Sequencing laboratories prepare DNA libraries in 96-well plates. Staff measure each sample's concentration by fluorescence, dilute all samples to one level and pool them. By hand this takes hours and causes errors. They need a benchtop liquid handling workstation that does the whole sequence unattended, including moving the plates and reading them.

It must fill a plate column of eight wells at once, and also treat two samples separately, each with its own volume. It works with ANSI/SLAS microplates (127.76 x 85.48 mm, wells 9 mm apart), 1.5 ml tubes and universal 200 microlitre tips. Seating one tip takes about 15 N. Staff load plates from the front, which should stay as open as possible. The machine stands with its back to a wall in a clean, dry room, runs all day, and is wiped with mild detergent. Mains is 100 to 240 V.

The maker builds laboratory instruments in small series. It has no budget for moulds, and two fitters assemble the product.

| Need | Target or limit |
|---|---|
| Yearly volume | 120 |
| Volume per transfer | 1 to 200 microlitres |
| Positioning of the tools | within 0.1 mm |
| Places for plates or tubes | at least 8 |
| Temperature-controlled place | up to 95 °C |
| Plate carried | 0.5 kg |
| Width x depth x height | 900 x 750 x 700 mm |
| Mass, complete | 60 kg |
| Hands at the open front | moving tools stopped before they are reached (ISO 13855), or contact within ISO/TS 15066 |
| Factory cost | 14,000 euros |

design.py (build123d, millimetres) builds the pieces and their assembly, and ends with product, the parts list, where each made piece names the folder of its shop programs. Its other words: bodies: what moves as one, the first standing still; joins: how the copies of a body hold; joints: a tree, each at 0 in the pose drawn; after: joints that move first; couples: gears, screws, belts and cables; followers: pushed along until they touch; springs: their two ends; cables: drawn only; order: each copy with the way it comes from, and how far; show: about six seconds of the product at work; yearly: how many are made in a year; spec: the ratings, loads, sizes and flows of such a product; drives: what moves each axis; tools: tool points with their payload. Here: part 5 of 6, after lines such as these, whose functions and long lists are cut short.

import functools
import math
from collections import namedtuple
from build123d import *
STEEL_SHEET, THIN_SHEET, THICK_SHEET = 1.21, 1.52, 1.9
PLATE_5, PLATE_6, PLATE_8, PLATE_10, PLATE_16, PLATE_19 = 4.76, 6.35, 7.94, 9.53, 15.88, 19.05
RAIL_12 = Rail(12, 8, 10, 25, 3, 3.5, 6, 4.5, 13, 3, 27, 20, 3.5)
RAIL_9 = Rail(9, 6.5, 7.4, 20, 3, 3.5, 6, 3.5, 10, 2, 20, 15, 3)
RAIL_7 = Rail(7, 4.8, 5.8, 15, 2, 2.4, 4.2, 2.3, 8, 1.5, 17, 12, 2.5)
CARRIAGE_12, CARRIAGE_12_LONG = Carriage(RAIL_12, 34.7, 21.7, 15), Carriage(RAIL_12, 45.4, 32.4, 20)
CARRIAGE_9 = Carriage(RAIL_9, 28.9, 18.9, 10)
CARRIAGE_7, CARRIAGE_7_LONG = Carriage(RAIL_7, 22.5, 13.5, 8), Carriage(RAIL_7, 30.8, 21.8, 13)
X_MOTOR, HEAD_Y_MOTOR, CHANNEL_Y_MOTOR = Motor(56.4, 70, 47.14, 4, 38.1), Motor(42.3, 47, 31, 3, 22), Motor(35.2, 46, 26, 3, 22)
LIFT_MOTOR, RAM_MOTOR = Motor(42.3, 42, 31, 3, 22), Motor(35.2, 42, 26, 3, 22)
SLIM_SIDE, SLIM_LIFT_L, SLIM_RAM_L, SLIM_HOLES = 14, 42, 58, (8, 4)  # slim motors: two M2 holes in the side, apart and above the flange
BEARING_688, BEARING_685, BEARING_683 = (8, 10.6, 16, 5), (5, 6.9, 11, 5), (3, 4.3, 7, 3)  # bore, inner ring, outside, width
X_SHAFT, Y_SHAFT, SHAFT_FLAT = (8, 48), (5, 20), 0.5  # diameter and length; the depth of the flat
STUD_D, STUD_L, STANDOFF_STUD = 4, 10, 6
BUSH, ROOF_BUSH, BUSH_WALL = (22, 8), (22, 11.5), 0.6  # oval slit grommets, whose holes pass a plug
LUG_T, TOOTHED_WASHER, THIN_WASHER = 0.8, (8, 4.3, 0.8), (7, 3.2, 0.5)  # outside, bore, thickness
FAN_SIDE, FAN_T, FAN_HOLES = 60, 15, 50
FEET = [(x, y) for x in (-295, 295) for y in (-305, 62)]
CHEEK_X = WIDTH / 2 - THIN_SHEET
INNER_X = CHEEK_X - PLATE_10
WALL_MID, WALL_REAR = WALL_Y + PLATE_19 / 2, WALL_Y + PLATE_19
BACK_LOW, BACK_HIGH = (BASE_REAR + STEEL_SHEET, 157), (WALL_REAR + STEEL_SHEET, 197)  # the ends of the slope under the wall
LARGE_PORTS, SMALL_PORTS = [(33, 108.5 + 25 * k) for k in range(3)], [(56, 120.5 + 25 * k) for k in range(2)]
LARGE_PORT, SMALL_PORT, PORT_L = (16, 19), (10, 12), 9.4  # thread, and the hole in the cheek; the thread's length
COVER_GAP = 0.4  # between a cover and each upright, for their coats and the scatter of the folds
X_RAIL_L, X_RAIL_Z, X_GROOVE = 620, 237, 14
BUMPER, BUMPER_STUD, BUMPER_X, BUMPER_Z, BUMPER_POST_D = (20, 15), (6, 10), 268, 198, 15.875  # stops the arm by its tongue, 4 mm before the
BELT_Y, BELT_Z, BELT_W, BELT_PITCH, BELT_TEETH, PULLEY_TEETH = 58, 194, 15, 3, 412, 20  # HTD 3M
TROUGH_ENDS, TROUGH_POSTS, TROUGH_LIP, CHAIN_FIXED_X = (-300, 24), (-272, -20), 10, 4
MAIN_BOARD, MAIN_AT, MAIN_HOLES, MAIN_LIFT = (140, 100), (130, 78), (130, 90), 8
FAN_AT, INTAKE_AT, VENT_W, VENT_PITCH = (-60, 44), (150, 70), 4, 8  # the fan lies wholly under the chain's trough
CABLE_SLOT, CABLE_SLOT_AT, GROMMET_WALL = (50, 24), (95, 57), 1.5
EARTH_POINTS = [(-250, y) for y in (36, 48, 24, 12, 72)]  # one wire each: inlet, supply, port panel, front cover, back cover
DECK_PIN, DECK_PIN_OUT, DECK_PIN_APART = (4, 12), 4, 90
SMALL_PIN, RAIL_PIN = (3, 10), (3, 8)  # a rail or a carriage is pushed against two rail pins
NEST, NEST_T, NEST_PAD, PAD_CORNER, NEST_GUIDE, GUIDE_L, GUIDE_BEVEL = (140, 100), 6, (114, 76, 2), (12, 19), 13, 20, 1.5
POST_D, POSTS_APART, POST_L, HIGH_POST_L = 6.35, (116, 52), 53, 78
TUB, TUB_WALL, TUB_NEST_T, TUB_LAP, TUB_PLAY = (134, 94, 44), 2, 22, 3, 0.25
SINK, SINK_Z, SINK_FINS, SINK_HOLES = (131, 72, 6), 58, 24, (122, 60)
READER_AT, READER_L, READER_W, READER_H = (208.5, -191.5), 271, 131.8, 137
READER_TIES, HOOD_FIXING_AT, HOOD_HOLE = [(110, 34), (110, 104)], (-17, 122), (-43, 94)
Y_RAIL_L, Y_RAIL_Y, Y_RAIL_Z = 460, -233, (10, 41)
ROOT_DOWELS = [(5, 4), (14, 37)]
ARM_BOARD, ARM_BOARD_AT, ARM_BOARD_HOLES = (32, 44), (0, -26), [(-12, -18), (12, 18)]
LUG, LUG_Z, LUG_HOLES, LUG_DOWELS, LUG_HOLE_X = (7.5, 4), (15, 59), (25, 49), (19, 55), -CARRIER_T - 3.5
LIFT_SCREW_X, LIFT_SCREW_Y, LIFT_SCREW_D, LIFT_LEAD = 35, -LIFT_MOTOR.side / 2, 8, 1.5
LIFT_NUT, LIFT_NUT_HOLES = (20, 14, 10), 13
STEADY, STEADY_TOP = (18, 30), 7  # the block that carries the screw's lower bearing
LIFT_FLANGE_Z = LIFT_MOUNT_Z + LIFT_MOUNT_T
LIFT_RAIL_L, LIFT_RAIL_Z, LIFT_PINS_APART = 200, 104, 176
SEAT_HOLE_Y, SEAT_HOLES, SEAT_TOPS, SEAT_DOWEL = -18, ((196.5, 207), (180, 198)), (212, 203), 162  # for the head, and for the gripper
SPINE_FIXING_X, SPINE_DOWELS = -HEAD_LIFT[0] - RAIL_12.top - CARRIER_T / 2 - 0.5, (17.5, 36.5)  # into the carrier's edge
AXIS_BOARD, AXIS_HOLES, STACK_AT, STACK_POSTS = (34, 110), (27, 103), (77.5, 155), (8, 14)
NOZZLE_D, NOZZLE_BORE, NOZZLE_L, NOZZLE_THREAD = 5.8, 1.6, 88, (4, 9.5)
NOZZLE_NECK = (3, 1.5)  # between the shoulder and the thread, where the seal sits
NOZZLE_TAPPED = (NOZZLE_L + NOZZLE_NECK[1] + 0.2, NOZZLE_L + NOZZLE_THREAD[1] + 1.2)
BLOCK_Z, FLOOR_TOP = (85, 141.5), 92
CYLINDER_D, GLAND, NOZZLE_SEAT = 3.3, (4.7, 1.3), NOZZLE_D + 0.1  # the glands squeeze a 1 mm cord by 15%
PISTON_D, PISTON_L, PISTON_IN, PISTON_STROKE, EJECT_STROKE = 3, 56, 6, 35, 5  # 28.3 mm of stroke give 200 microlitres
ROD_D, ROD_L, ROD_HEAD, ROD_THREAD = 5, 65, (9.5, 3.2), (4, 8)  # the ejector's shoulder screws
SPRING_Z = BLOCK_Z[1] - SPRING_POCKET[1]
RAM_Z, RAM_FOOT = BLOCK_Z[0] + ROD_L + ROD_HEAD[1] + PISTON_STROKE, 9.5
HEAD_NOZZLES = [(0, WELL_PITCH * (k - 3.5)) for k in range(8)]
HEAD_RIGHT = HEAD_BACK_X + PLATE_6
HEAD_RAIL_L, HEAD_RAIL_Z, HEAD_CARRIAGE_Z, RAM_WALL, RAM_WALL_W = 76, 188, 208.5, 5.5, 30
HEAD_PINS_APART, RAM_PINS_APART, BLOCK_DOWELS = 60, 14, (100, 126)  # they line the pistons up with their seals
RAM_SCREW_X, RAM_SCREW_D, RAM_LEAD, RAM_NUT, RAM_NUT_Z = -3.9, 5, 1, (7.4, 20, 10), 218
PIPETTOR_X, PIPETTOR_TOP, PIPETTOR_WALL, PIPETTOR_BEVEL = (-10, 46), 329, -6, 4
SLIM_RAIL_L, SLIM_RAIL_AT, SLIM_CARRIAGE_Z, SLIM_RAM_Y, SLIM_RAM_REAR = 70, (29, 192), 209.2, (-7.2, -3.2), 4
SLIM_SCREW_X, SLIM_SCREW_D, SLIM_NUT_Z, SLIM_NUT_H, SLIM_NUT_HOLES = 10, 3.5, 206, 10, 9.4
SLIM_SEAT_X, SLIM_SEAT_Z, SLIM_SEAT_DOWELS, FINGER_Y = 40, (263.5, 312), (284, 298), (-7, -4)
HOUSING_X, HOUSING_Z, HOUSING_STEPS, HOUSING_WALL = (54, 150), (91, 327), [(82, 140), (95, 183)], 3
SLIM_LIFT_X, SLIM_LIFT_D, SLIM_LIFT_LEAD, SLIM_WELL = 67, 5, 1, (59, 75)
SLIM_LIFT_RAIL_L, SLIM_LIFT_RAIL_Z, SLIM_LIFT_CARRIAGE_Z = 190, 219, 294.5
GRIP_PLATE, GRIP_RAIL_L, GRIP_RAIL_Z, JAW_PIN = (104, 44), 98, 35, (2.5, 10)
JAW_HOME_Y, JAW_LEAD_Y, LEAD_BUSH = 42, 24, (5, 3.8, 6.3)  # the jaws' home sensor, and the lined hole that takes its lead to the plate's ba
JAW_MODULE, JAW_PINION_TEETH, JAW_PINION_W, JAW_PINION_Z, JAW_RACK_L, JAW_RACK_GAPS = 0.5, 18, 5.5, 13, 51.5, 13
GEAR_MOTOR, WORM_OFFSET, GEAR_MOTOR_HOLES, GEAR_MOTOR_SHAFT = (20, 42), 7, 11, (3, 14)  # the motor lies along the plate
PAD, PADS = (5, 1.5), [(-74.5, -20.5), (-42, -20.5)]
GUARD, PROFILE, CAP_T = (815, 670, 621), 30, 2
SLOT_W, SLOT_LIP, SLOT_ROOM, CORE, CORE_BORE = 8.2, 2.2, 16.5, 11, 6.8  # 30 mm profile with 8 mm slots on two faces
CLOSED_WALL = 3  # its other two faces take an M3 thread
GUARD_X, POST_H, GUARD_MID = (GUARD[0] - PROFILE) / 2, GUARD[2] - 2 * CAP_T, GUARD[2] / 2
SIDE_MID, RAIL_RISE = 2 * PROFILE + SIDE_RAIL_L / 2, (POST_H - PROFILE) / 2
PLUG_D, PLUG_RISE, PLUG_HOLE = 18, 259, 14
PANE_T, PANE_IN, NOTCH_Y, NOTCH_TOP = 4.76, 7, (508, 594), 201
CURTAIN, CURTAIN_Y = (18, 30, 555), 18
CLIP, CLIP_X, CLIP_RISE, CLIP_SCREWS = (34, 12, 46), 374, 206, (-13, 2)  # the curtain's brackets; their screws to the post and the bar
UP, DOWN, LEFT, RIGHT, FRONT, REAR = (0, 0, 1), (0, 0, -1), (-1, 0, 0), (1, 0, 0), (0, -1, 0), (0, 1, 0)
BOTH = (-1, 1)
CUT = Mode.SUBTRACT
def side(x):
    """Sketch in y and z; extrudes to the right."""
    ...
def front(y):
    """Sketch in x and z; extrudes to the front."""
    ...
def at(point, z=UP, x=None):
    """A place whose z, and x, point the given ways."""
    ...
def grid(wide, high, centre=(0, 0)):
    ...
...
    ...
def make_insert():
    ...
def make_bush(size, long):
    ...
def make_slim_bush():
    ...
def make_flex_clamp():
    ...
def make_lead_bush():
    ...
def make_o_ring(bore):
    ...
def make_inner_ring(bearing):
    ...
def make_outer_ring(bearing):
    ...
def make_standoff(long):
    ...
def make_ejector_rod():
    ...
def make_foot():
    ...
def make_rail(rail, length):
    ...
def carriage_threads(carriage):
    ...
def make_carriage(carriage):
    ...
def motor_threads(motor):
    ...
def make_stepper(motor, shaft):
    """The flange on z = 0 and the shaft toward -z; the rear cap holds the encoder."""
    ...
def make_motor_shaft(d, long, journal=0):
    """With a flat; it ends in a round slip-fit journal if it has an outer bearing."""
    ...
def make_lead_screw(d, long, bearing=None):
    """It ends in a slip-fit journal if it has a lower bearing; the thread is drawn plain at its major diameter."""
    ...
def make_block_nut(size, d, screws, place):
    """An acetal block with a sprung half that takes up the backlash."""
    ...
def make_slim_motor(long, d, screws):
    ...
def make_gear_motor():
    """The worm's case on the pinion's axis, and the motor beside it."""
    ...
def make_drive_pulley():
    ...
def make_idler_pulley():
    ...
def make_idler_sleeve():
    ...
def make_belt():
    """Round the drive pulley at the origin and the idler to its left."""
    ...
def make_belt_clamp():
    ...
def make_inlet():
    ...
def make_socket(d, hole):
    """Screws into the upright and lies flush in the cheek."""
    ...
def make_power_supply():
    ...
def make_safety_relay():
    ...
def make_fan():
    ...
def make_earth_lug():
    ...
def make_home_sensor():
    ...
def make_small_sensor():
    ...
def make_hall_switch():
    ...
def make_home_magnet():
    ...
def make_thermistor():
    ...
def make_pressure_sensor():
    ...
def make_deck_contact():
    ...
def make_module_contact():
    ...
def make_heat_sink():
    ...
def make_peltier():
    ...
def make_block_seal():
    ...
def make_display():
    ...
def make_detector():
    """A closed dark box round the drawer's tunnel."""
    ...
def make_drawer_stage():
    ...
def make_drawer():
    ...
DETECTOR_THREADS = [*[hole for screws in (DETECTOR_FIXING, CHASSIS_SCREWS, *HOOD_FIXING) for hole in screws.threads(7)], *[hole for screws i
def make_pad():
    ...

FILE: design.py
def make_post_cap():
    with BuildPart() as cap:
        with BuildSketch():
            RectangleRounded(PROFILE, PROFILE, 2)
        extrude(amount=CAP_T)
        r, rib = CORE_BORE / 2 - 0.15, CORE_BORE / 2 + 0.05  # three ribs grip in the core bore
        add(turned([(2.2, 0), (r, 0), *[p for z in (-1.5, -3, -4.5) for p in ((r, z), (rib, z), (rib, z - 0.4), (r, z - 1.1))], (r, -6), (2.2, -6)]))
    return cap.part


def make_hole_plug():
    r, under = PLUG_HOLE / 2 - 0.05, -CLOSED_WALL - 0.05
    collet = stepped((0, 0), (r - 0.8, 0), (r - 0.8, under - 1.2), (r - 0.3, under - 1.2), (r + 0.4, under), (r, under), (r, 0), (PLUG_D / 2, 0), (PLUG_D / 2, 1.5, 0.7), (0, 1.5))
    with BuildPart() as plug:  # two barbed fingers snap behind the profile's wall
        add(collet)
        with BuildSketch(), PolarLocations(0, 2):
            Rectangle(PLUG_D, 4)
        extrude(amount=under - 1.2, mode=CUT)
    return plug.part


CORNER_LEG, CORNER_DEEP = 26, 5.8
CORNER_THREADS = [thread(5, s.points[0], s.points[0] + s.way * (CORNER_DEEP - 1.5)) for s in CORNER_SCREWS]


def make_corner_connector():
    leg, deep = CORNER_LEG, -CORNER_DEEP
    with BuildPart() as corner:
        with BuildSketch(front(0)):
            outline([(deep, deep), (leg, deep), (leg, -0.3), (-0.3, -0.3), (-0.3, leg), (deep, leg)])
        extrude(amount=SLOT_W / 2 - 0.1, both=True)
        with BuildSketch(front(0)):  # the shoulders that bear under the slots' lips
            span(3, leg, deep, -SLOT_LIP)
            span(deep, -SLOT_LIP, 3, leg)
        extrude(amount=6, both=True)
        for screws in CORNER_SCREWS:
            drill([screws.points[0] - screws.way * 1.5], screws.way, screws.d, CORNER_DEEP)
    return corner.part


def make_pane_gasket():
    (wide, high), (near, far), under = PANE_HALF, [y - SIDE_MID for y in NOTCH_Y], (PROFILE - CORE) / 2 - PANE_IN
    with BuildPart() as gasket:
        with BuildSketch(side(0)):
            Rectangle(2 * (wide + under), 2 * (high + under))
            Rectangle(2 * (wide - PANE_IN), 2 * (high - PANE_IN), mode=CUT)
            span(near, far, -high - under, 0, mode=CUT)
        extrude(amount=SLOT_W / 2, both=True)
        Box(PANE_T, 2 * wide, 2 * high, mode=CUT)
    return gasket.part


CURTAIN_THREADS = CLIP_BAR_SCREWS.threads(6.5, CURTAINS[0], (0, 1))


def make_curtain_bar():
    thick, wide, long = CURTAIN
    with BuildPart() as bar:
        with BuildSketch():
            RectangleRounded(thick, wide, 2)
        extrude(amount=long / 2, both=True)
        with BuildSketch():  # the window for the beams, and the grooves of the housing, between its end caps
            span(thick / 2 - 0.8, thick, -5, 7)
            span(thick / 2 - 1.2, thick, -11, -9)
            span(3, 4.5, -wide, 1 - wide / 2)
        extrude(amount=long / 2 - 13, both=True, mode=CUT)
        for hole in CURTAIN_THREADS:
            drill([hole["from"]], REAR, hole["d"], 6.5)
    return bar.part


def make_curtain_bracket():
    (wide, thick, high), bar = CLIP, CURTAIN_Y - CURTAIN[1] / 2
    post = CLIP_X - GUARD_X + PROFILE / 2
    jaw = post + CURTAIN[0]
    with BuildPart() as bracket:
        with BuildSketch():
            outline([(-wide / 2, 0), (-wide / 2, -thick, 2), (wide / 2, -thick, 2), (wide / 2, 11, 1), (jaw + 0.1, 11), (jaw + 0.1, bar), (post + 0.3, bar), (post + 0.3, 0)])
        extrude(amount=high / 2, both=True)
        with BuildSketch(front(-thick)):  # adjusting slots, and the groove of the swivel
            with Locations(*[(0, s * 9.5) for s in BOTH]):
                SlotOverall(9, 4)
            span(9.5, 11, -high / 2, high / 2)
        extrude(amount=-3, mode=CUT)
        with BuildSketch(side(-wide / 2)), Locations(*[(-thick / 2, s * z) for s in BOTH for z in (7.5, 18)]):  # moulded pockets
            Rectangle(7, 6)
        extrude(amount=4, mode=CUT)
        for screws in (CLIP_POST_SCREWS, CLIP_BAR_SCREWS):
            screws.clear(sink=thick)
    return bracket.part


# ================================================================ assembly

LIFT_SCREW_L, RAM_SCREW_L = LIFT_FLANGE_Z - STEADY_TOP + PLATE_6, 60
SLIM_LIFT_SCREW_L, SLIM_RAM_SCREW_L = SLIM_FLANGE_Z - HOUSING_Z[0], 52
SLIM_NUT_W = SLIM_SIDE

DOWELS = [*[BODY * Pos(*p, DECK_PIN_OUT - DECK_PIN[1]) for p in DECK_PINS], *[u * Pos(0, UPRIGHT_DOWEL, DECK_PIN_OUT - DECK_PIN[1]) for u in UPRIGHTS],
          *[BODY * at((s * (INNER_X + DECK_PIN_OUT), WALL_MID, z), (-s, 0, 0)) for s in BOTH for z in WALL_DOWELS], *[ARM * at((x, DECK_PIN_OUT, z), FRONT) for x, z in ROOT_DOWELS],
          *[face * Pos(SEAT_DOWEL, 0, DECK_PIN_OUT - DECK_PIN[1]) for face in SEAT_FACES]]
SMALL_DOWELS = [*[c * at((PIPETTOR_X[1], 0, z), LEFT) for c in CHANNELS for z in SLIM_SEAT_DOWELS], *[LIFTS[0] * at((SPINE_FIXING_X, DECK_PIN_OUT, z), FRONT) for z in SPINE_DOWELS],
                *[HEAD * at((HEAD_RIGHT, 0, z), LEFT) for z in BLOCK_DOWELS], *[c * at((LUG_HOLE_X, -s * LUG[1] / 2, z), (0, s, 0)) for s, c in zip(BOTH, CARRIERS[1:]) for z in LUG_DOWELS]]
RAIL_PINS = [*[lift * at((x, PLATE_6, z), FRONT) for lift in LIFTS for x, z in LIFT_PINS], *[HEAD * at((HEAD_RIGHT, *p), LEFT) for p in HEAD_PINS], *[HEAD * at((RAM_FACE - RAM_WALL, *p), RIGHT) for p in RAM_PINS]]
CLINCH_NUTS = [*[BODY * at(p + screws.way * (screws.grip + COVER_GAP + STEEL_SHEET), screws.way) for screws in COVER_SCREWS for p in screws.points],
               *[BODY * at((x, BACK_LOW[0], z), REAR) for x, z in grid(FAN_HOLES, FAN_HOLES, FAN_AT)]]
INSERTS = [*[ARM * at(p, REAR) for p in NOSE_INSERTS], *[SINK_PLACE * Pos(*p, 0) for p in grid(*SINK_HOLES)]]
RACK_NEST = UPPER_NESTS[3]
EARTH_FACES = [*[BODY * Pos(*p, 0) for p in EARTH_POINTS], *[stud * Pos(0, 0, under) for stud, under in EARTH_STUDS]]
EARTH_LUGS = [face * Pos(0, 0, TOOTHED_WASHER[2]) for face in EARTH_FACES]
DECK_RUNS, CURTAIN_RUN = [CABLE_SLOT_AT[0] - 12 + 10 * k for k in range(len(CONTACTS))], 80  # where the cables run under the base
CABLE_CLIPS = [*[BODY * at((x, y, -PLATE_10), DOWN, REAR) for x, y in zip(DECK_RUNS, (-100, 0))], *[BODY * at((s * 240, CURTAIN_RUN, -PLATE_10), DOWN) for s in BOTH]]
HOT_BLOCK_WASHERS = [SINK_PLACE * Pos(p.X, p.Y, -THIN_WASHER[2]) for p in HOT_BLOCK_SCREWS.points]


def placed(piece, places):
    return [place * piece for place in places]


def screws(name):
    return placed(make_screw(name), [place * at(p, -s.way) for s in Screws.every if s.name == name for _, place in s.uses for p in s.points])


def around(places, points, z=0):
    return [place * Pos(*p, z) for place in places for p in points]


def lifted(places, z):
    return [place * Pos(0, 0, z) for place in places]


if __name__ == "__main__":
    assembly = Compound(children=[
        BODY * make_base_plate(),  # Base plate-1
        *placed(make_foot(), around([BODY], FEET, -PLATE_10)),  # Foot
        *placed(make_dowel(*DECK_PIN), DOWELS),  # Dowel
        *placed(make_deck_contact(), around([BODY], CONTACTS)),  # Deck contact
        BODY * make_left_upright(),  # Left upright-1
        BODY * make_right_upright(),  # Right upright-1
        BODY * make_rail_wall(),  # Rail wall-1
        BODY * make_left_cheek(),  # Left cheek-1
        BODY * make_port_panel(),  # Port panel-1
        BODY * make_right_cheek(),  # Right cheek-1
        BODY * make_front_cover(),  # Front cover-1
        BODY * make_deck_seal(),  # Deck seal-1
        BODY * make_back_cover(),  # Back cover-1
        *placed(make_clinch_nut(), CLINCH_NUTS),  # Clinch nut
        *placed(make_rail(RAIL_12, X_RAIL_L), X_RAILS),  # X rail
        *placed(make_carriage(CARRIAGE_12), X_CARRIAGES + Y_CARRIAGES),  # Carriage
        *placed(make_stop(), STOPS),  # Stop
        *placed(make_buffer(), STOPS),  # Buffer
        *placed(make_bumper_post(), BUMPER_POSTS),  # Bumper post
        *placed(make_bumper(), lifted(BUMPER_POSTS, BUMPER_POST_L)),  # Bumper
        *placed(make_home_sensor(), HOMES),  # Home sensor
        *placed(make_small_sensor(), SMALL_HOMES),  # Small sensor
        *placed(make_hall_switch(), HALL_SWITCHES),  # Hall switch
        *placed(make_home_magnet(), HOME_MAGNETS),  # Home magnet
        *placed(make_drive_bracket(), DRIVE_BRACKETS),  # Drive bracket
        X_DRIVE * make_stepper(X_MOTOR, X_SHAFT[0]),  # X motor-1
        X_DRIVE * make_motor_shaft(*X_SHAFT, BEARING_688[3] + 1),  # X motor shaft-1
        PULLEY * make_drive_pulley(),  # Drive pulley-1
        OUTBOARD * make_outboard_plate(),  # Outboard plate-1
        OUTBOARD * make_outer_ring(BEARING_688),  # Outboard bearing outer-1
        OUTBOARD * make_inner_ring(BEARING_688),  # Outboard bearing inner-1
        BODY * make_idler_plate(),  # Idler plate-1
        IDLER * make_idler_sleeve(),  # Idler sleeve-1
        IDLER * make_idler_pulley(),  # Idler pulley-1
        PULLEY * make_belt(),  # Belt-1
        BELT_CLAMP * make_belt_clamp(),  # Belt clamp-1
        BODY * make_chain_trough(),  # Chain trough-1
        TONGUE * make_chain_hanger(),  # Chain hanger-1
        *placed(make_chain_end(), CHAIN_ENDS),  # Chain end
        BODY * make_electrics_tray(),  # Electrics tray-1
        *placed(make_clinch_standoff(), around([MAIN_PLACE], grid(*MAIN_HOLES), -MAIN_LIFT)),  # Clinch standoff
        MAIN_PLACE * make_main_board(),  # Main board-1
        SUPPLY_PLACE * make_power_supply(),  # Power supply-1
        RELAY_PLACE * make_safety_relay(),  # Safety relay-1
        *placed(make_fan(), FANS),  # Fan
        INLET * make_inlet(),  # Mains inlet-1
        *placed(make_earth_lug(), EARTH_LUGS),  # Earth lug
        *placed(make_toothed_washer(), EARTH_FACES),  # Toothed washer
        *placed(make_lock_nut(), lifted(EARTH_LUGS[len(EARTH_POINTS):], LUG_T)),  # Lock nut
        BODY * Pos(*CABLE_SLOT_AT, 0) * make_grommet(),  # Grommet-1
        *placed(make_cable_clip(), CABLE_CLIPS),  # Cable clip
        BODY * make_cable_guide(),  # Cable guide-1
        *placed(make_cable_tie(), CABLE_TIES),  # Cable tie
        ARM * make_bundle_clip(),  # Bundle clip-1
        *placed(make_cable_finger(), CABLE_FINGERS),  # Cable finger
        *placed(make_socket(*LARGE_PORT), [BODY * at((-CHEEK_X, *p), LEFT) for p in LARGE_PORTS]),  # Large socket
        *placed(make_socket(*SMALL_PORT), [BODY * at((-CHEEK_X, *p), LEFT) for p in SMALL_PORTS]),  # Small socket
        *placed(make_base_nest(), LOWER_NESTS),  # Base nest
        *placed(make_nest(), UPPER_NESTS),  # Nest
        *placed(make_nest_post(), around(LOWER_NESTS[:-1], grid(*POSTS_APART), NEST_T)),  # Nest post
        *placed(make_high_post(), around(LOWER_NESTS[-1:], grid(*POSTS_APART), NEST_T) + around([BODY], [(x, BELT_Y) for x in TROUGH_POSTS])),  # High post
        RACK_NEST * Pos(0, 0, NEST_T + NEST_PAD[2]) * make_tube_rack(),  # Tube rack-1
        TUB_PLACE * make_clear_tub(),  # Clear tub-1
        TUB_PLACE * Pos(0, 0, TUB[2] - TUB_LAP) * make_tub_nest(),  # Tub nest-1
        THERMAL_PLACE * make_thermal_shell(),  # Thermal shell-1
        THERMAL_PLACE * make_thermal_bezel(),  # Thermal bezel-1
        THERMAL_PLACE * make_display(),  # Display-1
        SINK_PLACE * make_heat_sink(),  # Heat sink-1
        SINK_PLACE * Pos(0, 0, SINK[2]) * make_peltier(),  # Peltier element-1
        SINK_PLACE * make_hot_block(),  # Hot block-1
        SINK_PLACE * at(PROBE_AT, REAR) * make_thermistor(),  # Thermistor-1
        SINK_PLACE * make_foam_pad(),  # Foam pad-1
        THERMAL_PLACE * make_block_seal(),  # Block seal-1
        *placed(make_washer(THIN_WASHER), HOT_BLOCK_WASHERS),  # Insulating washer
        *placed(make_washer(THIN_WASHER), lifted(HOT_BLOCK_WASHERS, -THIN_WASHER[2])),  # Spring washer
        *placed(make_module_contact(), around([BODY], CONTACTS)),  # Module contact
        READER * make_reader_chassis(),  # Reader chassis-1
        *placed(make_reader_side(), [READER * Pos(s * (READER_W + THICK_SHEET) / 2, 0, 0) for s in BOTH]),  # Reader side
        *placed(make_reader_tie(), [READER * at((-READER_W / 2, *p), RIGHT) for p in READER_TIES]),  # Reader tie
        READER * make_detector(),  # Detector-1
        DRAWER * make_drawer_stage(),  # Drawer stage-1
        DRAWER * make_drawer(),  # Drawer-1
        DRAWER * make_reader_door(),  # Reader door-1
        READER * make_reader_hood(),  # Reader hood-1
        READER * make_hood_pull(),  # Hood pull-1
        ARM * make_root_leg(),  # Root leg-1
        ARM * make_root_bar(),  # Root bar-1
        TONGUE * make_tongue(),  # Tongue-1
        ARM * make_beam(),  # Beam-1
        *placed(make_rail(RAIL_12, Y_RAIL_L), Y_RAILS),  # Y rail
        RACK * make_rack(),  # Rack-1
        ARM * make_cable_way(),  # Cable way-1
        ARM * make_end_plate(),  # End plate-1
        ARM * make_nose(),  # Nose-1
        *placed(make_insert(), INSERTS),  # Insert
        ARM * make_left_skirt(),  # Left skirt-1
        ARM * make_right_skirt(),  # Right skirt-1
        ARM_BOARD_PLACE * make_arm_board(),  # Arm board-1
        *placed(make_standoff(STACK_POSTS[0]), around([ARM_BOARD_FOOT], ARM_BOARD_HOLES) + around([STACK], grid(*AXIS_HOLES))),  # Short standoff
        *placed(make_standoff(STACK_POSTS[1]), around([STACK], grid(*AXIS_HOLES), STACK_LEVELS[1])),  # Long standoff
        *placed(make_axis_board(), AXIS_BOARDS),  # Axis board
        *placed(make_channel_board(), CHANNEL_BOARDS),  # Channel board
        CARRIERS[0] * make_head_carrier(),  # Head carrier-1
        *placed(make_channel_carrier(), CARRIERS[1:]),  # Channel carrier
        CARRIERS[0] * make_head_motor_bracket(),  # Head motor bracket-1
        *placed(make_channel_motor_bracket(), CARRIERS[1:]),  # Channel motor bracket
        Y_DRIVES[0] * make_stepper(HEAD_Y_MOTOR, Y_SHAFT[0]),  # Head Y motor-1
        Y_SHAFTS[0] * make_motor_shaft(*Y_SHAFT),  # Head Y shaft-1
        *placed(make_stepper(CHANNEL_Y_MOTOR, Y_SHAFT[0]), Y_DRIVES[1:]),  # Channel Y motor
        *placed(make_motor_shaft(*Y_SHAFT), Y_SHAFTS[1:]),  # Channel Y shaft
        *placed(make_pinion(), PINIONS),  # Pinion
        LIFTS[0] * make_head_spine(),  # Head spine-1
        LIFTS[1] * make_gripper_spine(),  # Gripper spine-1
        *placed(make_rail(RAIL_12, LIFT_RAIL_L), LIFT_RAILS),  # Lift rail
        *placed(make_carriage(CARRIAGE_12_LONG), LIFT_CARRIAGES),  # Lift carriage
        *placed(make_lift_mount(), LIFT_MOUNTS),  # Lift mount
        *placed(make_steady_block(), STEADIES),  # Steady block
        *placed(make_outer_ring(BEARING_685), STEADIES),  # Lift bearing outer
        *placed(make_inner_ring(BEARING_685), STEADIES),  # Lift bearing inner
        *placed(make_stepper(LIFT_MOTOR, LIFT_SCREW_D), LIFT_DRIVES),  # Lift motor
        *placed(make_lead_screw(LIFT_SCREW_D, LIFT_SCREW_L, BEARING_685), LIFT_DRIVES),  # Lift lead screw
        *placed(make_block_nut(LIFT_NUT, LIFT_SCREW_D, LIFT_NUT_SCREWS, None), LIFT_NUTS),  # Lift nut
        SEATS[0] * make_head_seat(),  # Head seat-1
        SEATS[1] * make_gripper_seat(),  # Gripper seat-1
        LIFTS[0] * make_lift_cover(),  # Lift cover-1
        LIFTS[1] * make_column_cover(),  # Column cover-1
        LIFTS[1] * make_cable_bridge(),  # Cable bridge-1
        LIFTS[0] * Pos(*ROOF_WAY) * make_bush(ROOF_BUSH, THIN_SHEET),  # Roof bush-1
        *placed(make_bush(BUSH, PLATE_6), [HEAD * at((HEAD_RIGHT, *HEAD_WAY), RIGHT, UP), *[LIFTS[1] * way for way in COLUMN_WAYS]]),  # Cable bush
        HEAD * make_head_back(),  # Head back-1
        HEAD * make_head_block(),  # Head block-1
        HEAD * make_head_seal_plate(),  # Head seal plate-1
        HEAD * make_head_yoke(),  # Head yoke-1
        HEAD * make_head_ram(),  # Head ram-1
        HEAD * make_head_cover(),  # Head cover-1
        HEAD_RAIL * make_rail(RAIL_9, HEAD_RAIL_L),  # Head ram rail-1
        HEAD_CARRIAGE * make_carriage(CARRIAGE_9),  # Head ram carriage-1
        RAM_MOUNT * make_ram_mount(),  # Ram mount-1
        RAM_DRIVE * make_stepper(RAM_MOTOR, RAM_SCREW_D),  # Ram motor-1
        RAM_DRIVE * make_lead_screw(RAM_SCREW_D, RAM_SCREW_L),  # Ram lead screw-1
        RAM_NUT_PLACE * make_block_nut(RAM_NUT, RAM_SCREW_D, RAM_NUT_SCREWS, None),  # Ram nut-1
        *placed(make_nozzle(), BORES),  # Nozzle
        *placed(make_o_ring(NOZZLE_NECK[0]), lifted(BORES, NOZZLE_L + NOZZLE_NECK[1] / 2)),  # Nozzle seal
        *placed(make_sleeve(), BORES),  # Sleeve
        *placed(make_piston(), lifted(BORES, RAM_Z + PISTON_IN - PISTON_L)),  # Piston
        *placed(make_o_ring(PISTON_D), lifted(BORES, BLOCK_Z[1] - GLAND[1] / 2)),  # Piston seal
        *placed(make_ejector_rod(), lifted(RODS, BLOCK_Z[0])),  # Ejector rod
        *placed(make_ejector_spring(), lifted(RODS, SPRING_Z)),  # Ejector spring
        *placed(make_pressure_sensor(), PRESSURE_SENSORS),  # Pressure sensor
        *placed(make_channel_housing(), CHANNELS),  # Channel housing
        *placed(make_slim_bush(), [channel * way for channel in CHANNELS for way in HOUSING_WAYS]),  # Slim bush
        *placed(make_flex_clamp(), FLEX_CLAMPS),  # Flex clamp
        *placed(make_housing_lid(), CHANNELS),  # Housing lid

        *placed(make_rail(RAIL_7, SLIM_LIFT_RAIL_L), SLIM_LIFT_RAILS),  # Channel lift rail
        *placed(make_carriage(CARRIAGE_7_LONG), SLIM_LIFT_CARRIAGES),  # Channel lift carriage
        *placed(make_outer_ring(BEARING_683), SLIM_BEARINGS),  # Channel bearing outer
        *placed(make_inner_ring(BEARING_683), SLIM_BEARINGS),  # Channel bearing inner
        *placed(make_slim_motor(SLIM_LIFT_L, SLIM_LIFT_D, SLIM_LIFT_MOTOR_SCREWS), SLIM_LIFT_DRIVES),  # Channel lift motor
        *placed(make_lead_screw(SLIM_LIFT_D, SLIM_LIFT_SCREW_L, BEARING_683), SLIM_LIFT_DRIVES),  # Channel lead screw
        *placed(make_block_nut((SLIM_NUT_W, -2 * FINGER_Y[1], SLIM_NUT_H), SLIM_LIFT_D, SLIM_LIFT_NUT_SCREWS, None), SLIM_LIFT_NUTS),  # Channel lift nut
        *placed(make_slim_seat(), CHANNELS),  # Slim seat
        *placed(make_dowel(*SMALL_PIN), SMALL_DOWELS),  # Seat dowel
        *placed(make_dowel(*RAIL_PIN), RAIL_PINS),  # Rail pin
        *placed(make_pipettor_frame(), CHANNELS),  # Pipettor frame
        *placed(make_pipettor_lid(), CHANNELS),  # Pipettor lid
        *placed(make_slim_block(), CHANNELS),  # Slim block
        *placed(make_slim_seal_plate(), CHANNELS),  # Slim seal plate
        *placed(make_slim_yoke(), CHANNELS),  # Slim yoke
        *placed(make_slim_ram(), CHANNELS),  # Slim ram
        *placed(make_rail(RAIL_7, SLIM_RAIL_L), SLIM_RAILS),  # Slim ram rail
        *placed(make_carriage(CARRIAGE_7), SLIM_CARRIAGES + JAW_CARRIAGES),  # Small carriage
        *placed(make_slim_motor(SLIM_RAM_L, SLIM_SCREW_D, SLIM_RAM_MOTOR_SCREWS), SLIM_RAM_DRIVES),  # Slim ram motor
        *placed(make_lead_screw(SLIM_SCREW_D, SLIM_RAM_SCREW_L), SLIM_RAM_DRIVES),  # Slim lead screw
        *placed(make_block_nut((SLIM_NUT_W, -2 * SLIM_RAM_Y[1], SLIM_NUT_H), SLIM_SCREW_D, SLIM_RAM_NUT_SCREWS, None), SLIM_RAM_NUTS),  # Slim ram nut
        GRIP * make_drop_bar(),  # Drop bar-1
        GRIP * make_gripper_plate(),  # Gripper plate-1
        GRIP * at((0, JAW_LEAD_Y, JAW_PINION_Z), RIGHT) * make_lead_bush(),  # Lead bush-1
        GRIP_RAIL * make_rail(RAIL_7, GRIP_RAIL_L),  # Jaw rail-1
        *placed(make_dowel(*JAW_PIN), [GRIP * at((PLATE_6, *p), LEFT) for p in JAW_PINS]),  # Jaw stop pin
        JAW_DRIVE * make_gear_motor(),  # Jaw motor-1
        JAW_DRIVE * make_motor_shaft(*GEAR_MOTOR_SHAFT),  # Jaw motor shaft-1
        JAW_PINION * make_jaw_pinion(),  # Jaw pinion-1
        *placed(make_jaw(), JAW_PLACES),  # Jaw
        *placed(make_jaw_rack(), JAWS),  # Jaw rack
        *placed(make_finger(), FINGERS),  # Finger
        *placed(make_pad(), [finger * at((x, -s * PLATE_6 / 2, z), (0, -s, 0)) for s, finger in zip(BOTH, FINGERS) for x, z in PADS]),  # Finger pad
        *placed(make_front_post(), FRONT_POSTS),  # Front post
        *placed(make_side_post(), SIDE_POSTS),  # Side post
        *placed(make_rear_post(), REAR_POSTS),  # Rear post
        *placed(make_low_side_rail(), LOW_SIDE_RAILS),  # Low side rail
        *placed(make_top_side_rail(), TOP_SIDE_RAILS),  # Top side rail
        LOW_FRONT_RAIL * make_low_front_rail(),  # Low front rail-1
        TOP_FRONT_RAIL * make_top_front_rail(),  # Top front rail-1
        *placed(make_corner_connector(), CORNERS),  # Corner connector
        *placed(make_post_cap(), [Pos(post.position) * at((0, 0, up * POST_H / 2), (0, 0, up)) for up in BOTH for post in FRONT_POSTS + SIDE_POSTS + REAR_POSTS]),  # Post cap
        *placed(make_hole_plug(), [post * at((0, -PROFILE / 2, up * PLUG_RISE), FRONT) for post in FRONT_POSTS for up in BOTH]),  # Hole plug
        *placed(make_pane(), PANES),  # Pane
        *placed(make_pane_gasket(), PANES),  # Pane gasket
        *placed(make_curtain_bar(), CURTAINS),  # Curtain bar
        *placed(make_curtain_bracket(), CLIPS),  # Curtain bracket
        *placed(make_side_tab(), TABS[:2]),  # Side tab
        TABS[2] * make_front_tab(),  # Front tab-1
        *placed(make_stud(), [tab * Pos(*p) for tab, points in zip(TABS, TAB_STUD_POINTS) for p in points] + [stud for stud, _ in EARTH_STUDS]),  # Stud
        *screws("Button screw M3x6"),  # Button screw M3x6
        *screws("Button screw M3x8"),  # Button screw M3x8
        *screws("Button screw M3x10"),  # Button screw M3x10
        *screws("Button screw M3x12"),  # Button screw M3x12
        *screws("Button screw M3x22"),  # Button screw M3x22
        *screws("Button screw M4x5"),  # Button screw M4x5
        *screws("Button screw M4x8"),  # Button screw M4x8
        *screws("Button screw M4x12"),  # Button screw M4x12
        *screws("Cap screw M2x6"),  # Cap screw M2x6
        *screws("Cap screw M2.5x6"),  # Cap screw M2.5x6
        *screws("Cap screw M3x8"),  # Cap screw M3x8
        *screws("Cap screw M3x10"),  # Cap screw M3x10
        *screws("Cap screw M3x12"),  # Cap screw M3x12
        *screws("Cap screw M3x14"),  # Cap screw M3x14
        *screws("Cap screw M3x18"),  # Cap screw M3x18
        *screws("Cap screw M3x20"),  # Cap screw M3x20
        *screws("Cap screw M4x10"),  # Cap screw M4x10
        *screws("Cap screw M4x12"),  # Cap screw M4x12
        *screws("Cap screw M4x14"),  # Cap screw M4x14
        *screws("Cap screw M4x16"),  # Cap screw M4x16
        *screws("Cap screw M5x12"),  # Cap screw M5x12
        *screws("Cap screw M5x16"),  # Cap screw M5x16
        *screws("Cap screw M5x20"),  # Cap screw M5x20
        *screws("Cap screw M5x35"),  # Cap screw M5x35
        *screws("Cap screw M6x12"),  # Cap screw M6x12
        *screws("Cap screw M6x20"),  # Cap screw M6x20
        *screws("Cap screw M6x40"),  # Cap screw M6x40
        *screws("Cap screw M8x40"),  # Cap screw M8x40
        *screws("Flat screw M2x4"),  # Flat screw M2x4
        *screws("Flat screw M2x5"),  # Flat screw M2x5
        *screws("Flat screw M2x6"),  # Flat screw M2x6
        *screws("Flat screw M2x8"),  # Flat screw M2x8
        *screws("Flat screw M2x10"),  # Flat screw M2x10
        *screws("Flat screw M2.5x8"),  # Flat screw M2.5x8
        *screws("Flat screw M3x6"),  # Flat screw M3x6
        *screws("Flat screw M3x8"),  # Flat screw M3x8
        *screws("Flat screw M3x10"),  # Flat screw M3x10
        *screws("Flat screw M3x12"),  # Flat screw M3x12
        *screws("Flat screw M3x14"),  # Flat screw M3x14
        *screws("Flat screw M4x12"),  # Flat screw M4x12
        *screws("Flat screw M4x16"),  # Flat screw M4x16
        *screws("Set screw M3x5"),  # Set screw M3x5
        *screws("Set screw M4x5"),  # Set screw M4x5
        *screws("Set screw M5x8"),  # Set screw M5x8
        *screws("Thumb screw M3x8"),  # Thumb screw M3x8
    ])


# ================================================================ product

ALUMINIUM, SHEET_ALUMINIUM, SECTION, STEEL, STAINLESS, STAINLESS_SHEET = "aluminium 6061-T6", "aluminium 5052-H32", "aluminium 6063-T6", "steel DC01", "stainless steel 303", "stainless steel 304"
WHITE, BLACK, ANODISED, BARE = "#f1f1f1 paint", "#1f1f21 paint", "#1f1f21 anodised aluminium", "aluminium"
STANDARDS = {"Cap": "ISO4762", "Flat": "ISO10642", "Button": "ISO7380", "Set": "ISO4026"}


def made(material, finish, *names, **more):
    return {name: {"folder": name.lower().replace(" ", "_"), "material": material, "finish": finish, **more} for name in names}


def bought(what, material, finish, grams, threads=(), **more):
    return {"bought": what, "material": material, "finish": finish, "grams": grams, **({"threads": list(threads)} if threads else {}), **more}


def rail_of(size, length):
    return bought(f"miniature profile rail {size}, {length} long", "steel", "steel", round({12: 0.65, 9: 0.38, 7: 0.22}[size] * length))


def carriage_of(what, carriage, grams):
    return bought(f"ball carriage for miniature profile rail {what}", "steel", "steel", grams, carriage_threads(carriage))


def standoff_of(long, grams):
    return bought(f"male-female hexagon standoff M2.5 x {long} + {STANDOFF_STUD}", "brass", "brass", grams,
                  [thread(2.5, (0, 0, -0.7), (0, 0, -STANDOFF_STUD), True), thread(2.5, (0, 0, long), (0, 0, long - STANDOFF_STUD + 0.5))])


def nozzle_threads(nozzles):
    return [thread(NOZZLE_THREAD[0], *[(*p, z) for z in NOZZLE_TAPPED]) for p in nozzles]


def c(name, *numbers):
    """The copies of a piece that have these numbers; the first, if none is given."""
    return [f"{name}-{n}" for n in numbers or (1,)]


def upto(name, first, last):
    return c(name, *range(first, last + 1))


def firsts(*names):
    return [f"{name}-1" for name in names]


def like(n, *names):
    return [f"{name}-{n}" for name in names]


X_STEPPER = "closed-loop stepper motor NEMA 23 with encoder, 24 V 3 A, 1.2 N m"
HEAD_STEPPER, CHANNEL_STEPPER = "closed-loop stepper motor NEMA 17 with encoder, 24 V 1.2 A, 0.3 N m", "closed-loop stepper motor NEMA 14 with encoder, 24 V 0.8 A, 0.15 N m"
LIFT_UNIT = "lead screw stepper motor NEMA 17 with encoder, 24 V 1.2 A, 0.26 N m, Tr8 x 1.5 with anti-backlash nut"
RAM_UNIT = "lead screw stepper motor NEMA 14 with encoder, 24 V 1 A, 0.18 N m, Tr5 x 1 with anti-backlash nut"
SLIM_LIFT_UNIT = "lead screw coreless DC servo motor 14 mm with encoder, 24 V 0.5 A, 0.007 N m, Tr5 x 1 with anti-backlash nut"
SLIM_RAM_UNIT = "lead screw coreless DC servo motor 14 mm with planetary gear 4:1 and encoder, 24 V 0.3 A, 0.024 N m, Tr3.5 x 1 with anti-backlash nut"
JAW_MOTOR, IDLER_UNIT = "stepper motor NEMA 8 with encoder and self-locking worm gear 40:1, 24 V 0.5 A, 35 rpm, 0.25 N m", "toothed idler HTD 3M, 20 teeth, 15 mm belt, on ball bearings"
DETECTOR = "fluorescence detector module for 96-well plates with telescopic plate drawer, driven by a gear motor and rack, 24 V 15 W"

PIECES = {
    **made(ALUMINIUM, BARE, "Base plate", "Stop", "Drive bracket", "Idler plate", "Tongue", "Beam", "End plate", "Head carrier", "Channel carrier", "Head motor bracket", "Channel motor bracket",
           "Lift mount", "Steady block", "Head seat", "Gripper seat", "Head back", "Head ram", "Ram mount", "Slim ram", "Hood pull", "Outboard plate", "Bumper post"),
    **made(ALUMINIUM, WHITE, "Left upright", "Right upright", "Rail wall", "Root leg", "Root bar", "Head spine"),
    **made(ALUMINIUM, ANODISED, "Nest", "Base nest", "Tube rack", "Tub nest", "Thermal bezel", "Hot block", "Gripper spine", "Head yoke", "Slim yoke", "Sleeve", "Channel housing", "Pipettor frame", "Slim seat",
           "Drop bar", "Gripper plate", "Jaw", "Finger"),
    **made(STEEL, WHITE, "Left cheek", "Right cheek", "Port panel", "Front cover", "Back cover"),
    **made("galvanised steel DX51D", "zinc steel", "Electrics tray", "Chain trough", "Chain hanger", "Cable guide"),
    **made(SHEET_ALUMINIUM, WHITE, "Cable way", "Left skirt", "Right skirt", "Lift cover", "Column cover"),
    **made(SHEET_ALUMINIUM, BLACK, "Reader chassis", "Reader side", "Reader hood", "Reader door"),
    **made(SHEET_ALUMINIUM, ANODISED, "Housing lid", "Pipettor lid", "Cable bridge", "Cable finger"),
    **made(STAINLESS, "stainless steel", "Nest post", "High post", "Reader tie", "Piston", "Rack"),
    **made(STAINLESS, "stainless steel", "Nozzle", threads=[thread(NOZZLE_THREAD[0], (0, 0, NOZZLE_L + NOZZLE_NECK[1]), (0, 0, NOZZLE_L + NOZZLE_THREAD[1]), True)]),
    **made(STAINLESS_SHEET, "stainless steel", "Head seal plate", "Slim seal plate", "Side tab", "Front tab"),
    **made(STAINLESS_SHEET, "stainless steel", "Ejector spring"),
    **made("brass C360", "brass", "Pinion", "Jaw pinion", "Jaw rack"),
    **made("acetal (POM)", "black plastic", "Head block", threads=nozzle_threads(HEAD_NOZZLES)),
    **made("acetal (POM)", "black plastic", "Slim block", threads=nozzle_threads([(0, 0)])),
    **made("PA12", WHITE, "Nose", "Head cover", "Thermal shell"),
    **made("resin", "clear", "Clear tub"),
    **made("acrylic", "clear", "Pane"),
    **made("foam", "black foam", "Foam pad"),
    **made(SECTION, BARE, "Front post", "Side post", "Rear post", "Low side rail", "Top side rail", "Low front rail", "Top front rail"),
    **made("FR4", "green plastic", "Main board", "Arm board", "Axis board", "Channel board"),

    **{s.name: {"bought": f"{STANDARDS[s.kind]} {s.name.split()[-1]}"} for s in Screws.every if s.kind in STANDARDS},
    HEAD_KNOB.name: bought("thumb screw M3 x 8 with collar, head 10 x 7", "stainless steel", "stainless steel", 3.5, [thread(3, (0, 0, 0), (0, 0, -HEAD_KNOB.length), True)]),
    "Dowel": {"bought": "ISO2338 4x12"}, "Seat dowel": {"bought": "ISO2338 3x10"}, "Rail pin": {"bought": "ISO2338 3x8"}, "Jaw stop pin": {"bought": "ISO2338 2.5x10"},
    "Clinch nut": {"bought": "CLINCH M3"}, "Clinch standoff": {"bought": "STANDOFF M3x8"}, "Stud": {"bought": "STUD M4x10"},
    "Lock nut": {"bought": "ISO10511 M4"}, "Insert": {"bought": "INSERT M3x5"}, "Insulating washer": {"bought": "NYLON M3"}, "Spring washer": {"bought": "DIN137 M3"},
    "Piston seal": {"bought": "ORING 3x1", "material": "rubber FKM"}, "Nozzle seal": {"bought": "ORING 3x1", "material": "rubber FKM"},
    "Lift bearing outer": {"bought": "BEARING 685"}, "Lift bearing inner": {"bought": "BEARING 685"},
    "Channel bearing outer": {"bought": "BEARING 683"}, "Channel bearing inner": {"bought": "BEARING 683"},
    "Outboard bearing outer": {"bought": "BEARING 688"}, "Outboard bearing inner": {"bought": "BEARING 688"},
    "Short standoff": standoff_of(STACK_POSTS[0], 1.5), "Long standoff": standoff_of(STACK_POSTS[1], 2.6),
    "Ejector rod": bought("shoulder screw 5 x 65, M4", "stainless steel", "stainless steel", 12, [thread(ROD_THREAD[0], (0, 0, 0), (0, 0, -ROD_THREAD[1]), True)]),
    "Foot": bought("rubber foot 25 x 8.5 with steel washer, screw hole M4, 25 kg", "rubber", "black rubber", 5),
    "X rail": rail_of(12, X_RAIL_L), "Y rail": rail_of(12, Y_RAIL_L), "Lift rail": rail_of(12, LIFT_RAIL_L), "Head ram rail": rail_of(9, HEAD_RAIL_L),
    "Channel lift rail": rail_of(7, SLIM_LIFT_RAIL_L), "Slim ram rail": rail_of(7, SLIM_RAIL_L), "Jaw rail": rail_of(7, GRIP_RAIL_L),
    "Carriage": carriage_of("12, standard", CARRIAGE_12, 34), "Lift carriage": carriage_of("12, long", CARRIAGE_12_LONG, 54), "Head ram carriage": carriage_of("9, standard", CARRIAGE_9, 16),
    "Small carriage": carriage_of("7, standard", CARRIAGE_7, 10), "Channel lift carriage": carriage_of("7, long", CARRIAGE_7_LONG, 15),
    "X motor": bought(X_STEPPER, "steel", "black paint", 830), "X motor shaft": bought(X_STEPPER, "steel", "steel", 23),
    "Head Y motor": bought(HEAD_STEPPER, "steel", "black paint", 290, motor_threads(HEAD_Y_MOTOR)), "Head Y shaft": bought(HEAD_STEPPER, "steel", "steel", 5),
    "Channel Y motor": bought(CHANNEL_STEPPER, "steel", "black paint", 190, motor_threads(CHANNEL_Y_MOTOR)), "Channel Y shaft": bought(CHANNEL_STEPPER, "steel", "steel", 5),
    "Lift motor": bought(LIFT_UNIT, "steel", "black paint", 250, motor_threads(LIFT_MOTOR)), "Lift lead screw": bought(LIFT_UNIT, "stainless steel", "steel", 62), "Lift nut": bought(LIFT_UNIT, "acetal", "black plastic", 5),
    "Ram motor": bought(RAM_UNIT, "steel", "black paint", 180, motor_threads(RAM_MOTOR)), "Ram lead screw": bought(RAM_UNIT, "stainless steel", "steel", 10), "Ram nut": bought(RAM_UNIT, "acetal", "black plastic", 2),
    "Channel lift motor": bought(SLIM_LIFT_UNIT, "steel", "black paint", 32, SLIM_LIFT_MOTOR_SCREWS.threads(3.6)), "Channel lead screw": bought(SLIM_LIFT_UNIT, "stainless steel", "steel", 28),
    "Channel lift nut": bought(SLIM_LIFT_UNIT, "acetal", "black plastic", 1.3, SLIM_LIFT_NUT_SCREWS.threads(-2 * FINGER_Y[1])),
    "Slim ram motor": bought(SLIM_RAM_UNIT, "steel", "black paint", 46, SLIM_RAM_MOTOR_SCREWS.threads(3.6)), "Slim lead screw": bought(SLIM_RAM_UNIT, "stainless steel", "steel", 4.5),
    "Slim ram nut": bought(SLIM_RAM_UNIT, "acetal", "black plastic", 1.1, SLIM_RAM_NUT_SCREWS.threads(-2 * SLIM_RAM_Y[1])),
    "Jaw motor": bought(JAW_MOTOR, "steel", "steel", 95, GEAR_MOTOR_SCREWS.threads(4.5)), "Jaw motor shaft": bought(JAW_MOTOR, "steel", "steel", 1.4),
    "Drive pulley": bought("timing pulley HTD 3M, 20 teeth, 15 mm belt, bore 8", "aluminium", BARE, 14, [thread(4, PULLEY_SCREW.points[0] - Vector(0.5, 0, 0), PULLEY_SCREW.points[0] - Vector(4.5, 0, 0))]),
    "Idler pulley": bought(IDLER_UNIT, "aluminium", BARE, 14), "Idler sleeve": bought(IDLER_UNIT, "steel", "steel", 14),
    "Belt": bought(f"timing belt round-tooth 3 mm, 15 wide, endless, {BELT_TEETH * BELT_PITCH} long, {BELT_TEETH} teeth", "rubber", "black rubber", 41, flexible=True),
    "Belt clamp": bought("toothed clamp plate for timing belt HTD 3M, 15 wide", "aluminium", BARE, 7),
    "Home sensor": bought("flat reflective optical sensor 24 V 10 mA, range 1 to 8 mm, 20 x 8 x 5", "plastic", "black plastic", 3),
    "Small sensor": bought("flat reflective optical sensor 3.3 V 10 mA, range 0.5 to 10 mm, 12 x 5 x 2", "plastic", "black plastic", 0.4),
    "Hall switch": bought("flat Hall effect switch 3.3 V 5 mA, open drain, 20 mT, 12 x 5 x 2", "plastic", "black plastic", 0.4),
    "Home magnet": bought("neodymium disc magnet 3 x 2, N42", "neodymium", "nickel", 0.1),
    "Pressure sensor": bought("gauge pressure sensor 3.3 V, 10 kPa, with barbed port", "plastic", "black plastic", 0.3),
    "Mains inlet": bought("IEC appliance inlet with switch and fuse T 6.3 A, C14, 250 V 10 A, screwed", "nylon", "black plastic", 28),
    "Power supply": bought("enclosed power supply 100-240 V AC to 24 V 350 W, 14.6 A, with fan, 215 x 115 x 30", "aluminium", BARE, 760, SUPPLY_SCREWS.threads(4.5)),
    "Safety relay": bought("safety relay 24 V 2 W for a light curtain and a stop button, two channels each, monitored reset, drops out in 10 ms; make contacts 8 A, a break contact and a signal contact", "plastic", "yellow plastic", 150, RELAY_SCREWS.threads(4.5)),
    "Fan": bought("axial fan 60 x 60 x 15, 24 V 2 W, 28 m3/h", "plastic", "black plastic", 41),
    "Cable bush": bought("slit oval grommet 22 x 8, 6.35 long", "rubber", "black rubber", 0.3), "Roof bush": bought("slit oval grommet 22 x 11.5 for sheet", "rubber", "black rubber", 0.1),
    "Slim bush": bought("slit flat cable grommet 14.5 x 6, 3 long", "rubber", "black rubber", 0.15),
    "Lead bush": bought("rubber cable sleeve 5 x 3.8, 6.3 long", "rubber", "black rubber", 0.06),
    "Flex clamp": bought("self-adhesive rubber pad 3 x 3.5 x 4", "rubber", "black rubber", 0.05), "Grommet": bought("oval cable grommet 50 x 24", "rubber", "black rubber", 2),
    "Cable clip": bought("self-adhesive cable clip for 4 to 6 mm", "nylon", "black plastic", 0.5), "Cable tie": bought("cable tie 2.5 x 100", "nylon", "black plastic", 0.2),
    "Bundle clip": bought("screw-down clamp for flat cables, 12 wide", "nylon", "black plastic", 3, RIBBON_CLAMP_SCREWS.threads(8)),
    "Chain end": bought("end link with strain relief for energy chain 22 x 10, radius 28, 23 links", "nylon", "black plastic", 2),
    "Bumper": bought("rubber bumper 20 x 15 with stud M6 x 10, 55 Shore A", "rubber", "black rubber", 11, [thread(BUMPER_STUD[0], (0, 0, 0), (0, 0, -BUMPER_STUD[1]), True)]),
    "Deck seal": bought("self-adhesive solid sealing strip 4 x 4", "rubber EPDM", "black rubber", 12),
    "Block seal": bought("neutral-cure silicone sealant, 200 C", "silicone", "black rubber", 2),
    "Toothed washer": bought("toothed lock washer DIN 6798 A, M4", "spring steel", "zinc steel", 0.2),
    "Buffer": bought("self-adhesive rubber buffer 14 x 8 x 2, 80 Shore A", "rubber", "black rubber", 0.3),
    "Earth lug": bought("crimp ring terminal M4, 1.5-2.5 mm2", "copper", "tin", 0.8),
    "Large socket": bought("flush circular panel socket M16 x 1.5, 8 pins, 30 V 2 A", "brass", "nickel", 10, [thread(LARGE_PORT[0], (0, 0, 0), (0, 0, -PORT_L), True)]),
    "Small socket": bought("flush circular panel socket M10 x 1, 4 pins, 30 V 2 A", "brass", "nickel", 4, [thread(SMALL_PORT[0], (0, 0, 0), (0, 0, -PORT_L), True)]),
    "Deck contact": bought("target connector 12 mm for spring pins, 5 poles, 24 V 6 A", "plastic", "black plastic", 3),
    "Module contact": bought("spring pin connector 12 mm, 5 poles, one of them a short presence pin, 24 V 6 A", "plastic", "black plastic", 2),
    "Heat sink": bought("finned aluminium heat sink 131 x 72 x 30, 0.35 K/W with fan", "aluminium", BARE, 290, FAN_SCREWS.threads(7, SINK_PLACE, (1,))),
    "Peltier element": bought("Peltier element 40 x 40, 24 V 85 W, with thermal fuse", "ceramic", "white plastic", 24),
    "Thermistor": bought("NTC thermistor probe 10 kOhm, 2 x 15, to 150 C", "stainless steel", "stainless steel", 0.3),
    "Display": bought("Peltier controller with three-digit display, 24 V 1 W, with thermistor input, reversing bridge and RS-485", "plastic", "#151517 plastic", 22),
    "Detector": bought(DETECTOR, "aluminium", BLACK, 2100, DETECTOR_THREADS), "Drawer stage": bought(DETECTOR, "aluminium", ANODISED, 80),
    "Drawer": bought(DETECTOR, "aluminium", ANODISED, 180, DOOR_SCREWS.threads(6)),
    "Finger pad": bought("self-adhesive rubber pad 5 x 1.5", "rubber", "black rubber", 0.04),
    "Corner connector": bought("inner corner connector for 30 mm profile, slot 8", "zinc", "zinc steel", 17, CORNER_THREADS),
    "Post cap": bought("end cap for 30 mm profile", "nylon", "#c9cacc plastic", 2.2),
    "Hole plug": bought("hole plug 14 mm, flat head 18", "nylon", "#b4b5b8 plastic", 0.6),
    "Pane gasket": bought("glazing strip for slot 8, panes of 4 to 5 mm", "TPE", "#c4c6c8 rubber", 70, flexible=True),
    "Curtain bar": bought("safety light curtain bar 24 V 3 W, 555 long, 14 mm resolution, 10 ms, sender or receiver", "aluminium", "#dfa90f paint", 420, CURTAIN_THREADS),
    "Curtain bracket": bought("swivel bracket for light curtain bar", "plastic", "#232325 plastic", 22),
}

HEAD_BORES = range(1, len(HEAD_NOZZLES) + 1)
TOOLS = [("head", HEAD_BORES, (1, 2)), *[(f"pipettor {n}", [HEAD_BORES[-1] + n - 1], [n + 1]) for n in SLIMS]]  # body, its bores, its ejector rods
YOKES, RAMS, BLOCKS = [firsts(f"Head {name}") + c(f"Slim {name}", 1, 2) for name in ("yoke", "ram", "block")]
Y_MOTORS, Y_ROTORS = [c(f"Head Y {name}") + c(f"Channel Y {name}", 1, 2) for name in ("motor", "shaft")]
Y_CARRIERS, Y_BRACKETS = [c(f"Head {name}") + c(f"Channel {name}", 1, 2) for name in ("carrier", "motor bracket")]
DECK_DOWELS = len(DECK_PINS) + len(UPRIGHTS)
BEAM_DOWELS, SEAT_DOWELS = c("Dowel", DECK_DOWELS + 5, DECK_DOWELS + 6), c("Dowel", DECK_DOWELS + 7, DECK_DOWELS + 8)

BODIES = {
    "frame": firsts("Base plate"),
    "X pulley": firsts("X motor shaft", "Drive pulley", "Outboard bearing inner"),
    "X idler": firsts("Idler pulley"),
    "arm": [*firsts("Root leg", "Root bar", "Tongue", "Belt clamp", "Beam", "Rack", "Cable way", "End plate", "Nose", "Left skirt", "Right skirt", "Arm board", "Chain hanger"), *upto("Carriage", 1, 4), *c("Y rail", 1, 2),
            *like(3, "Stop", "Buffer"), *c("Chain end", 2), *firsts("Cable guide", "Bundle clip"), *upto("Cable tie", 1, len(CABLE_TIES)), *upto("Home sensor", 2, 4), *upto("Insert", 1, len(NOSE_INSERTS)), *c("Short standoff", 1, 2), *BEAM_DOWELS],
    **{body: [Y_CARRIERS[k], Y_BRACKETS[k], Y_MOTORS[k], *c("Carriage", 5 + 2 * k, 6 + 2 * k), *c("Cable finger", k + 1)] for k, body in enumerate(Y_BODIES)},
    **{f"pinion {k + 1}": [rotor, *c("Pinion", k + 1)] for k, rotor in enumerate(Y_ROTORS)},
    "head": [*firsts("Lift carriage", "Lift nut", "Head seat", "Head back", "Cable bush", "Head seal plate", "Head cover", "Head ram rail", "Ram mount", "Ram motor", "Small sensor"), SEAT_DOWELS[0],
             *c("Seat dowel", 7, 8), *c("Rail pin", 5, 6)],
    "gripper": [*like(2, "Lift carriage", "Lift nut", "Small sensor"), *firsts("Gripper seat", "Drop bar", "Gripper plate", "Lead bush", "Jaw rail", "Jaw motor"), *upto("Jaw stop pin", 1, 4), SEAT_DOWELS[1]],
    "head screw": like(1, "Lift lead screw", "Lift bearing inner"),
    "gripper screw": like(2, "Lift lead screw", "Lift bearing inner"),
    "ram 1": firsts("Head ram carriage", "Ram nut") + c("Rail pin", 7, 8),
    "ram screw 1": firsts("Ram lead screw"),
    "jaw pinion": firsts("Jaw motor shaft", "Jaw pinion"),
    "drawer stage": firsts("Drawer stage"),
    "drawer": firsts("Drawer", "Reader door"),
    **{body: [*like(k, "Jaw", "Jaw rack", "Finger"), *c("Small carriage", k + 2), *c("Finger pad", 2 * k - 1, 2 * k)] for k, body in enumerate(JAW_BODIES, 1)},
}
BODIES["carriage 1"] += [*firsts("Head spine", "Gripper spine", "Lift cover", "Roof bush", "Column cover", "Cable bridge"), *c("Cable bush", 2, 3), *upto("Short standoff", 3, 6), *upto("Long standoff", 1, 4), *c("Home sensor", 5, 6), *c("Seat dowel", 5, 6),
                         *upto("Rail pin", 1, 4), *[copy for k in (1, 2) for copy in like(k, "Lift rail", "Lift mount", "Steady block", "Lift bearing outer", "Lift motor", "Axis board")]]
for k, n in enumerate(SLIMS, 1):
    BODIES[f"carriage {n}"] += [*like(k, "Channel housing", "Housing lid", "Channel lift rail", "Channel bearing outer", "Channel lift motor", "Channel board"), *c("Slim bush", 2 * k - 1, 2 * k), *c("Flex clamp", 2 * k),
                                *c("Hall switch", k + 2), *c("Seat dowel", 2 * k + 7, 2 * k + 8)]
    BODIES[f"lift screw {n}"] = like(k, "Channel lead screw", "Channel bearing inner")
    BODIES[f"pipettor {n}"] = [*like(k, "Channel lift carriage", "Channel lift nut", "Slim seat", "Pipettor frame", "Pipettor lid", "Slim seal plate", "Slim ram rail", "Slim ram motor"), *c("Seat dowel", 2 * k - 1, 2 * k),
                               *c("Flex clamp", 2 * k - 1), *c("Hall switch", k), *c("Home magnet", k + 2)]
    BODIES[f"ram {n}"] = like(k, "Small carriage", "Slim ram nut", "Home magnet")
    BODIES[f"ram screw {n}"] = like(k, "Slim lead screw")
for n, (body, bores, rods) in enumerate(TOOLS, 1):
    BODIES[body] += [BLOCKS[n - 1], *c("Pressure sensor", n), *c("Nozzle", *bores), *c("Nozzle seal", *bores), *c("Piston seal", *bores), *c("Ejector spring", *rods)]
    BODIES[f"ram {n}"] += [RAMS[n - 1], *c("Piston", *bores)]
    BODIES[f"ejector {n}"] = [YOKES[n - 1], *c("Sleeve", *bores), *c("Ejector rod", *rods)]
for pattern in Screws.every:
    for (body, _), copies in zip(pattern.uses, pattern.copies):
        BODIES[body] += copies


def joined(how, copies, others):
    """Each of the copies to its own of the others, or to the only one."""
    return [[copy, others[k * len(others) // len(copies)], how] for k, copy in enumerate(copies)]


POSTS = [*c("Front post", 1, 2), *c("Side post", 1, 2), *c("Rear post", 1, 2)]
JOINS = [
    *joined("press", upto("Dowel", 1, DECK_DOWELS), c("Base plate")),
    *joined("press", upto("Dowel", DECK_DOWELS + 1, DECK_DOWELS + 4), c("Rail wall")),
    *joined("press", BEAM_DOWELS, c("Beam")),
    *joined("press", SEAT_DOWELS, firsts("Head seat", "Gripper seat")),
    *joined("press", upto("Seat dowel", 1, 12), c("Slim seat", 1, 2) + firsts("Head carrier", "Head back") + c("Channel carrier", 1, 2)),
    *joined("press", upto("Rail pin", 1, 8), firsts("Head spine", "Gripper spine", "Head back", "Head ram")),
    *joined("press", c("Outboard bearing outer"), c("Outboard plate")),
    *joined("glue", c("Outboard bearing inner"), c("X motor shaft")),  # medium-strength anaerobic retaining compound keeps the ring from creeping under the belt's pull
    *joined("press", upto("Jaw stop pin", 1, 4), c("Gripper plate")),
    *joined("press", upto("Clinch nut", 1, 8), firsts("Front cover", "Back cover")),
    *joined("press", upto("Clinch standoff", 1, 4), c("Electrics tray")),
    *joined("press", upto("Stud", 1, 6), [*c("Side tab", 1, 2), *c("Front tab")]),
    *joined("press", c("Stud", 7, 8, 9), firsts("Port panel", "Front cover", "Back cover")),
    *joined("press", upto("Insert", 1, len(NOSE_INSERTS)), c("Nose")),  # the knurled inserts are set with heat
    *joined("press", upto("Insert", len(NOSE_INSERTS) + 1, len(INSERTS)), c("Thermal shell")),
    *joined("press", c("Lift bearing outer", 1, 2) + c("Channel bearing outer", 1, 2), c("Steady block", 1, 2) + c("Channel housing", 1, 2)),
    *joined("glue", c("Lift bearing inner", 1, 2) + c("Channel bearing inner", 1, 2), c("Lift lead screw", 1, 2) + c("Channel lead screw", 1, 2)),  # medium-strength anaerobic retaining compound, with activator on the stainless journals
    *[join for k, (_, bores, _) in enumerate(TOOLS) for name, holders in (("Piston", RAMS), ("Sleeve", YOKES)) for join in joined("press", c(name, *bores), [holders[k]])],
    *joined("press", upto("Pressure sensor", 1, 3), BLOCKS),
    *joined("glue", c("Jaw pinion"), c("Jaw motor shaft")),  # retaining compound holds it along the shaft; the flat carries the torque
    *joined("glue", IDLER_SCREW.copies[0] + PULLEY_SCREW.copies[0] + [copy for copy, in PINION_SCREWS.copies], firsts("Idler plate", "Drive pulley") + upto("Pinion", 1, 3)),  # thread locker
    *joined("glue", EARTH_SCREWS.copies[0], c("Base plate")),  # thread locker
    *joined("glue", c("Deck contact", 1, 2) + firsts("Grommet", "Deck seal") + upto("Cable clip", 1, 4), c("Base plate")),
    *joined("glue", firsts("Thermistor", "Block seal"), firsts("Hot block", "Thermal bezel")),
    *joined("glue", upto("Home magnet", 1, 4), c("Slim ram", 1, 2) + c("Slim seat", 1, 2)),
    *joined("tie", c("Cable tie"), c("Chain hanger")),
    *joined("tie", upto("Cable tie", 2, len(CABLE_TIES)), c("Cable guide")),
    *joined("glue", upto("Buffer", 1, 3), upto("Stop", 1, 3)),
    *joined("glue", upto("Flex clamp", 1, 4), [copy for k in (1, 2) for copy in like(k, "Pipettor frame", "Channel housing")]),
    *joined("glue", firsts("Cable bush", "Roof bush"), firsts("Head back", "Lift cover")),
    *joined("glue", c("Cable bush", 2, 3), c("Gripper spine")),
    *joined("glue", c("Lead bush"), c("Gripper plate")),
    *joined("glue", upto("Slim bush", 1, 4), c("Channel housing", 1, 2)),
    *joined("press", upto("Post cap", 1, 12), 2 * POSTS),
    *joined("snap", upto("Hole plug", 1, 4), POSTS[:2]),
    *joined("glue", upto("Finger pad", 1, 4), c("Finger", 1, 2)),
    *joined("glue", firsts("Display", "Module contact"), c("Thermal shell")),
    *joined("glue", c("Module contact", 2), c("Reader chassis")),
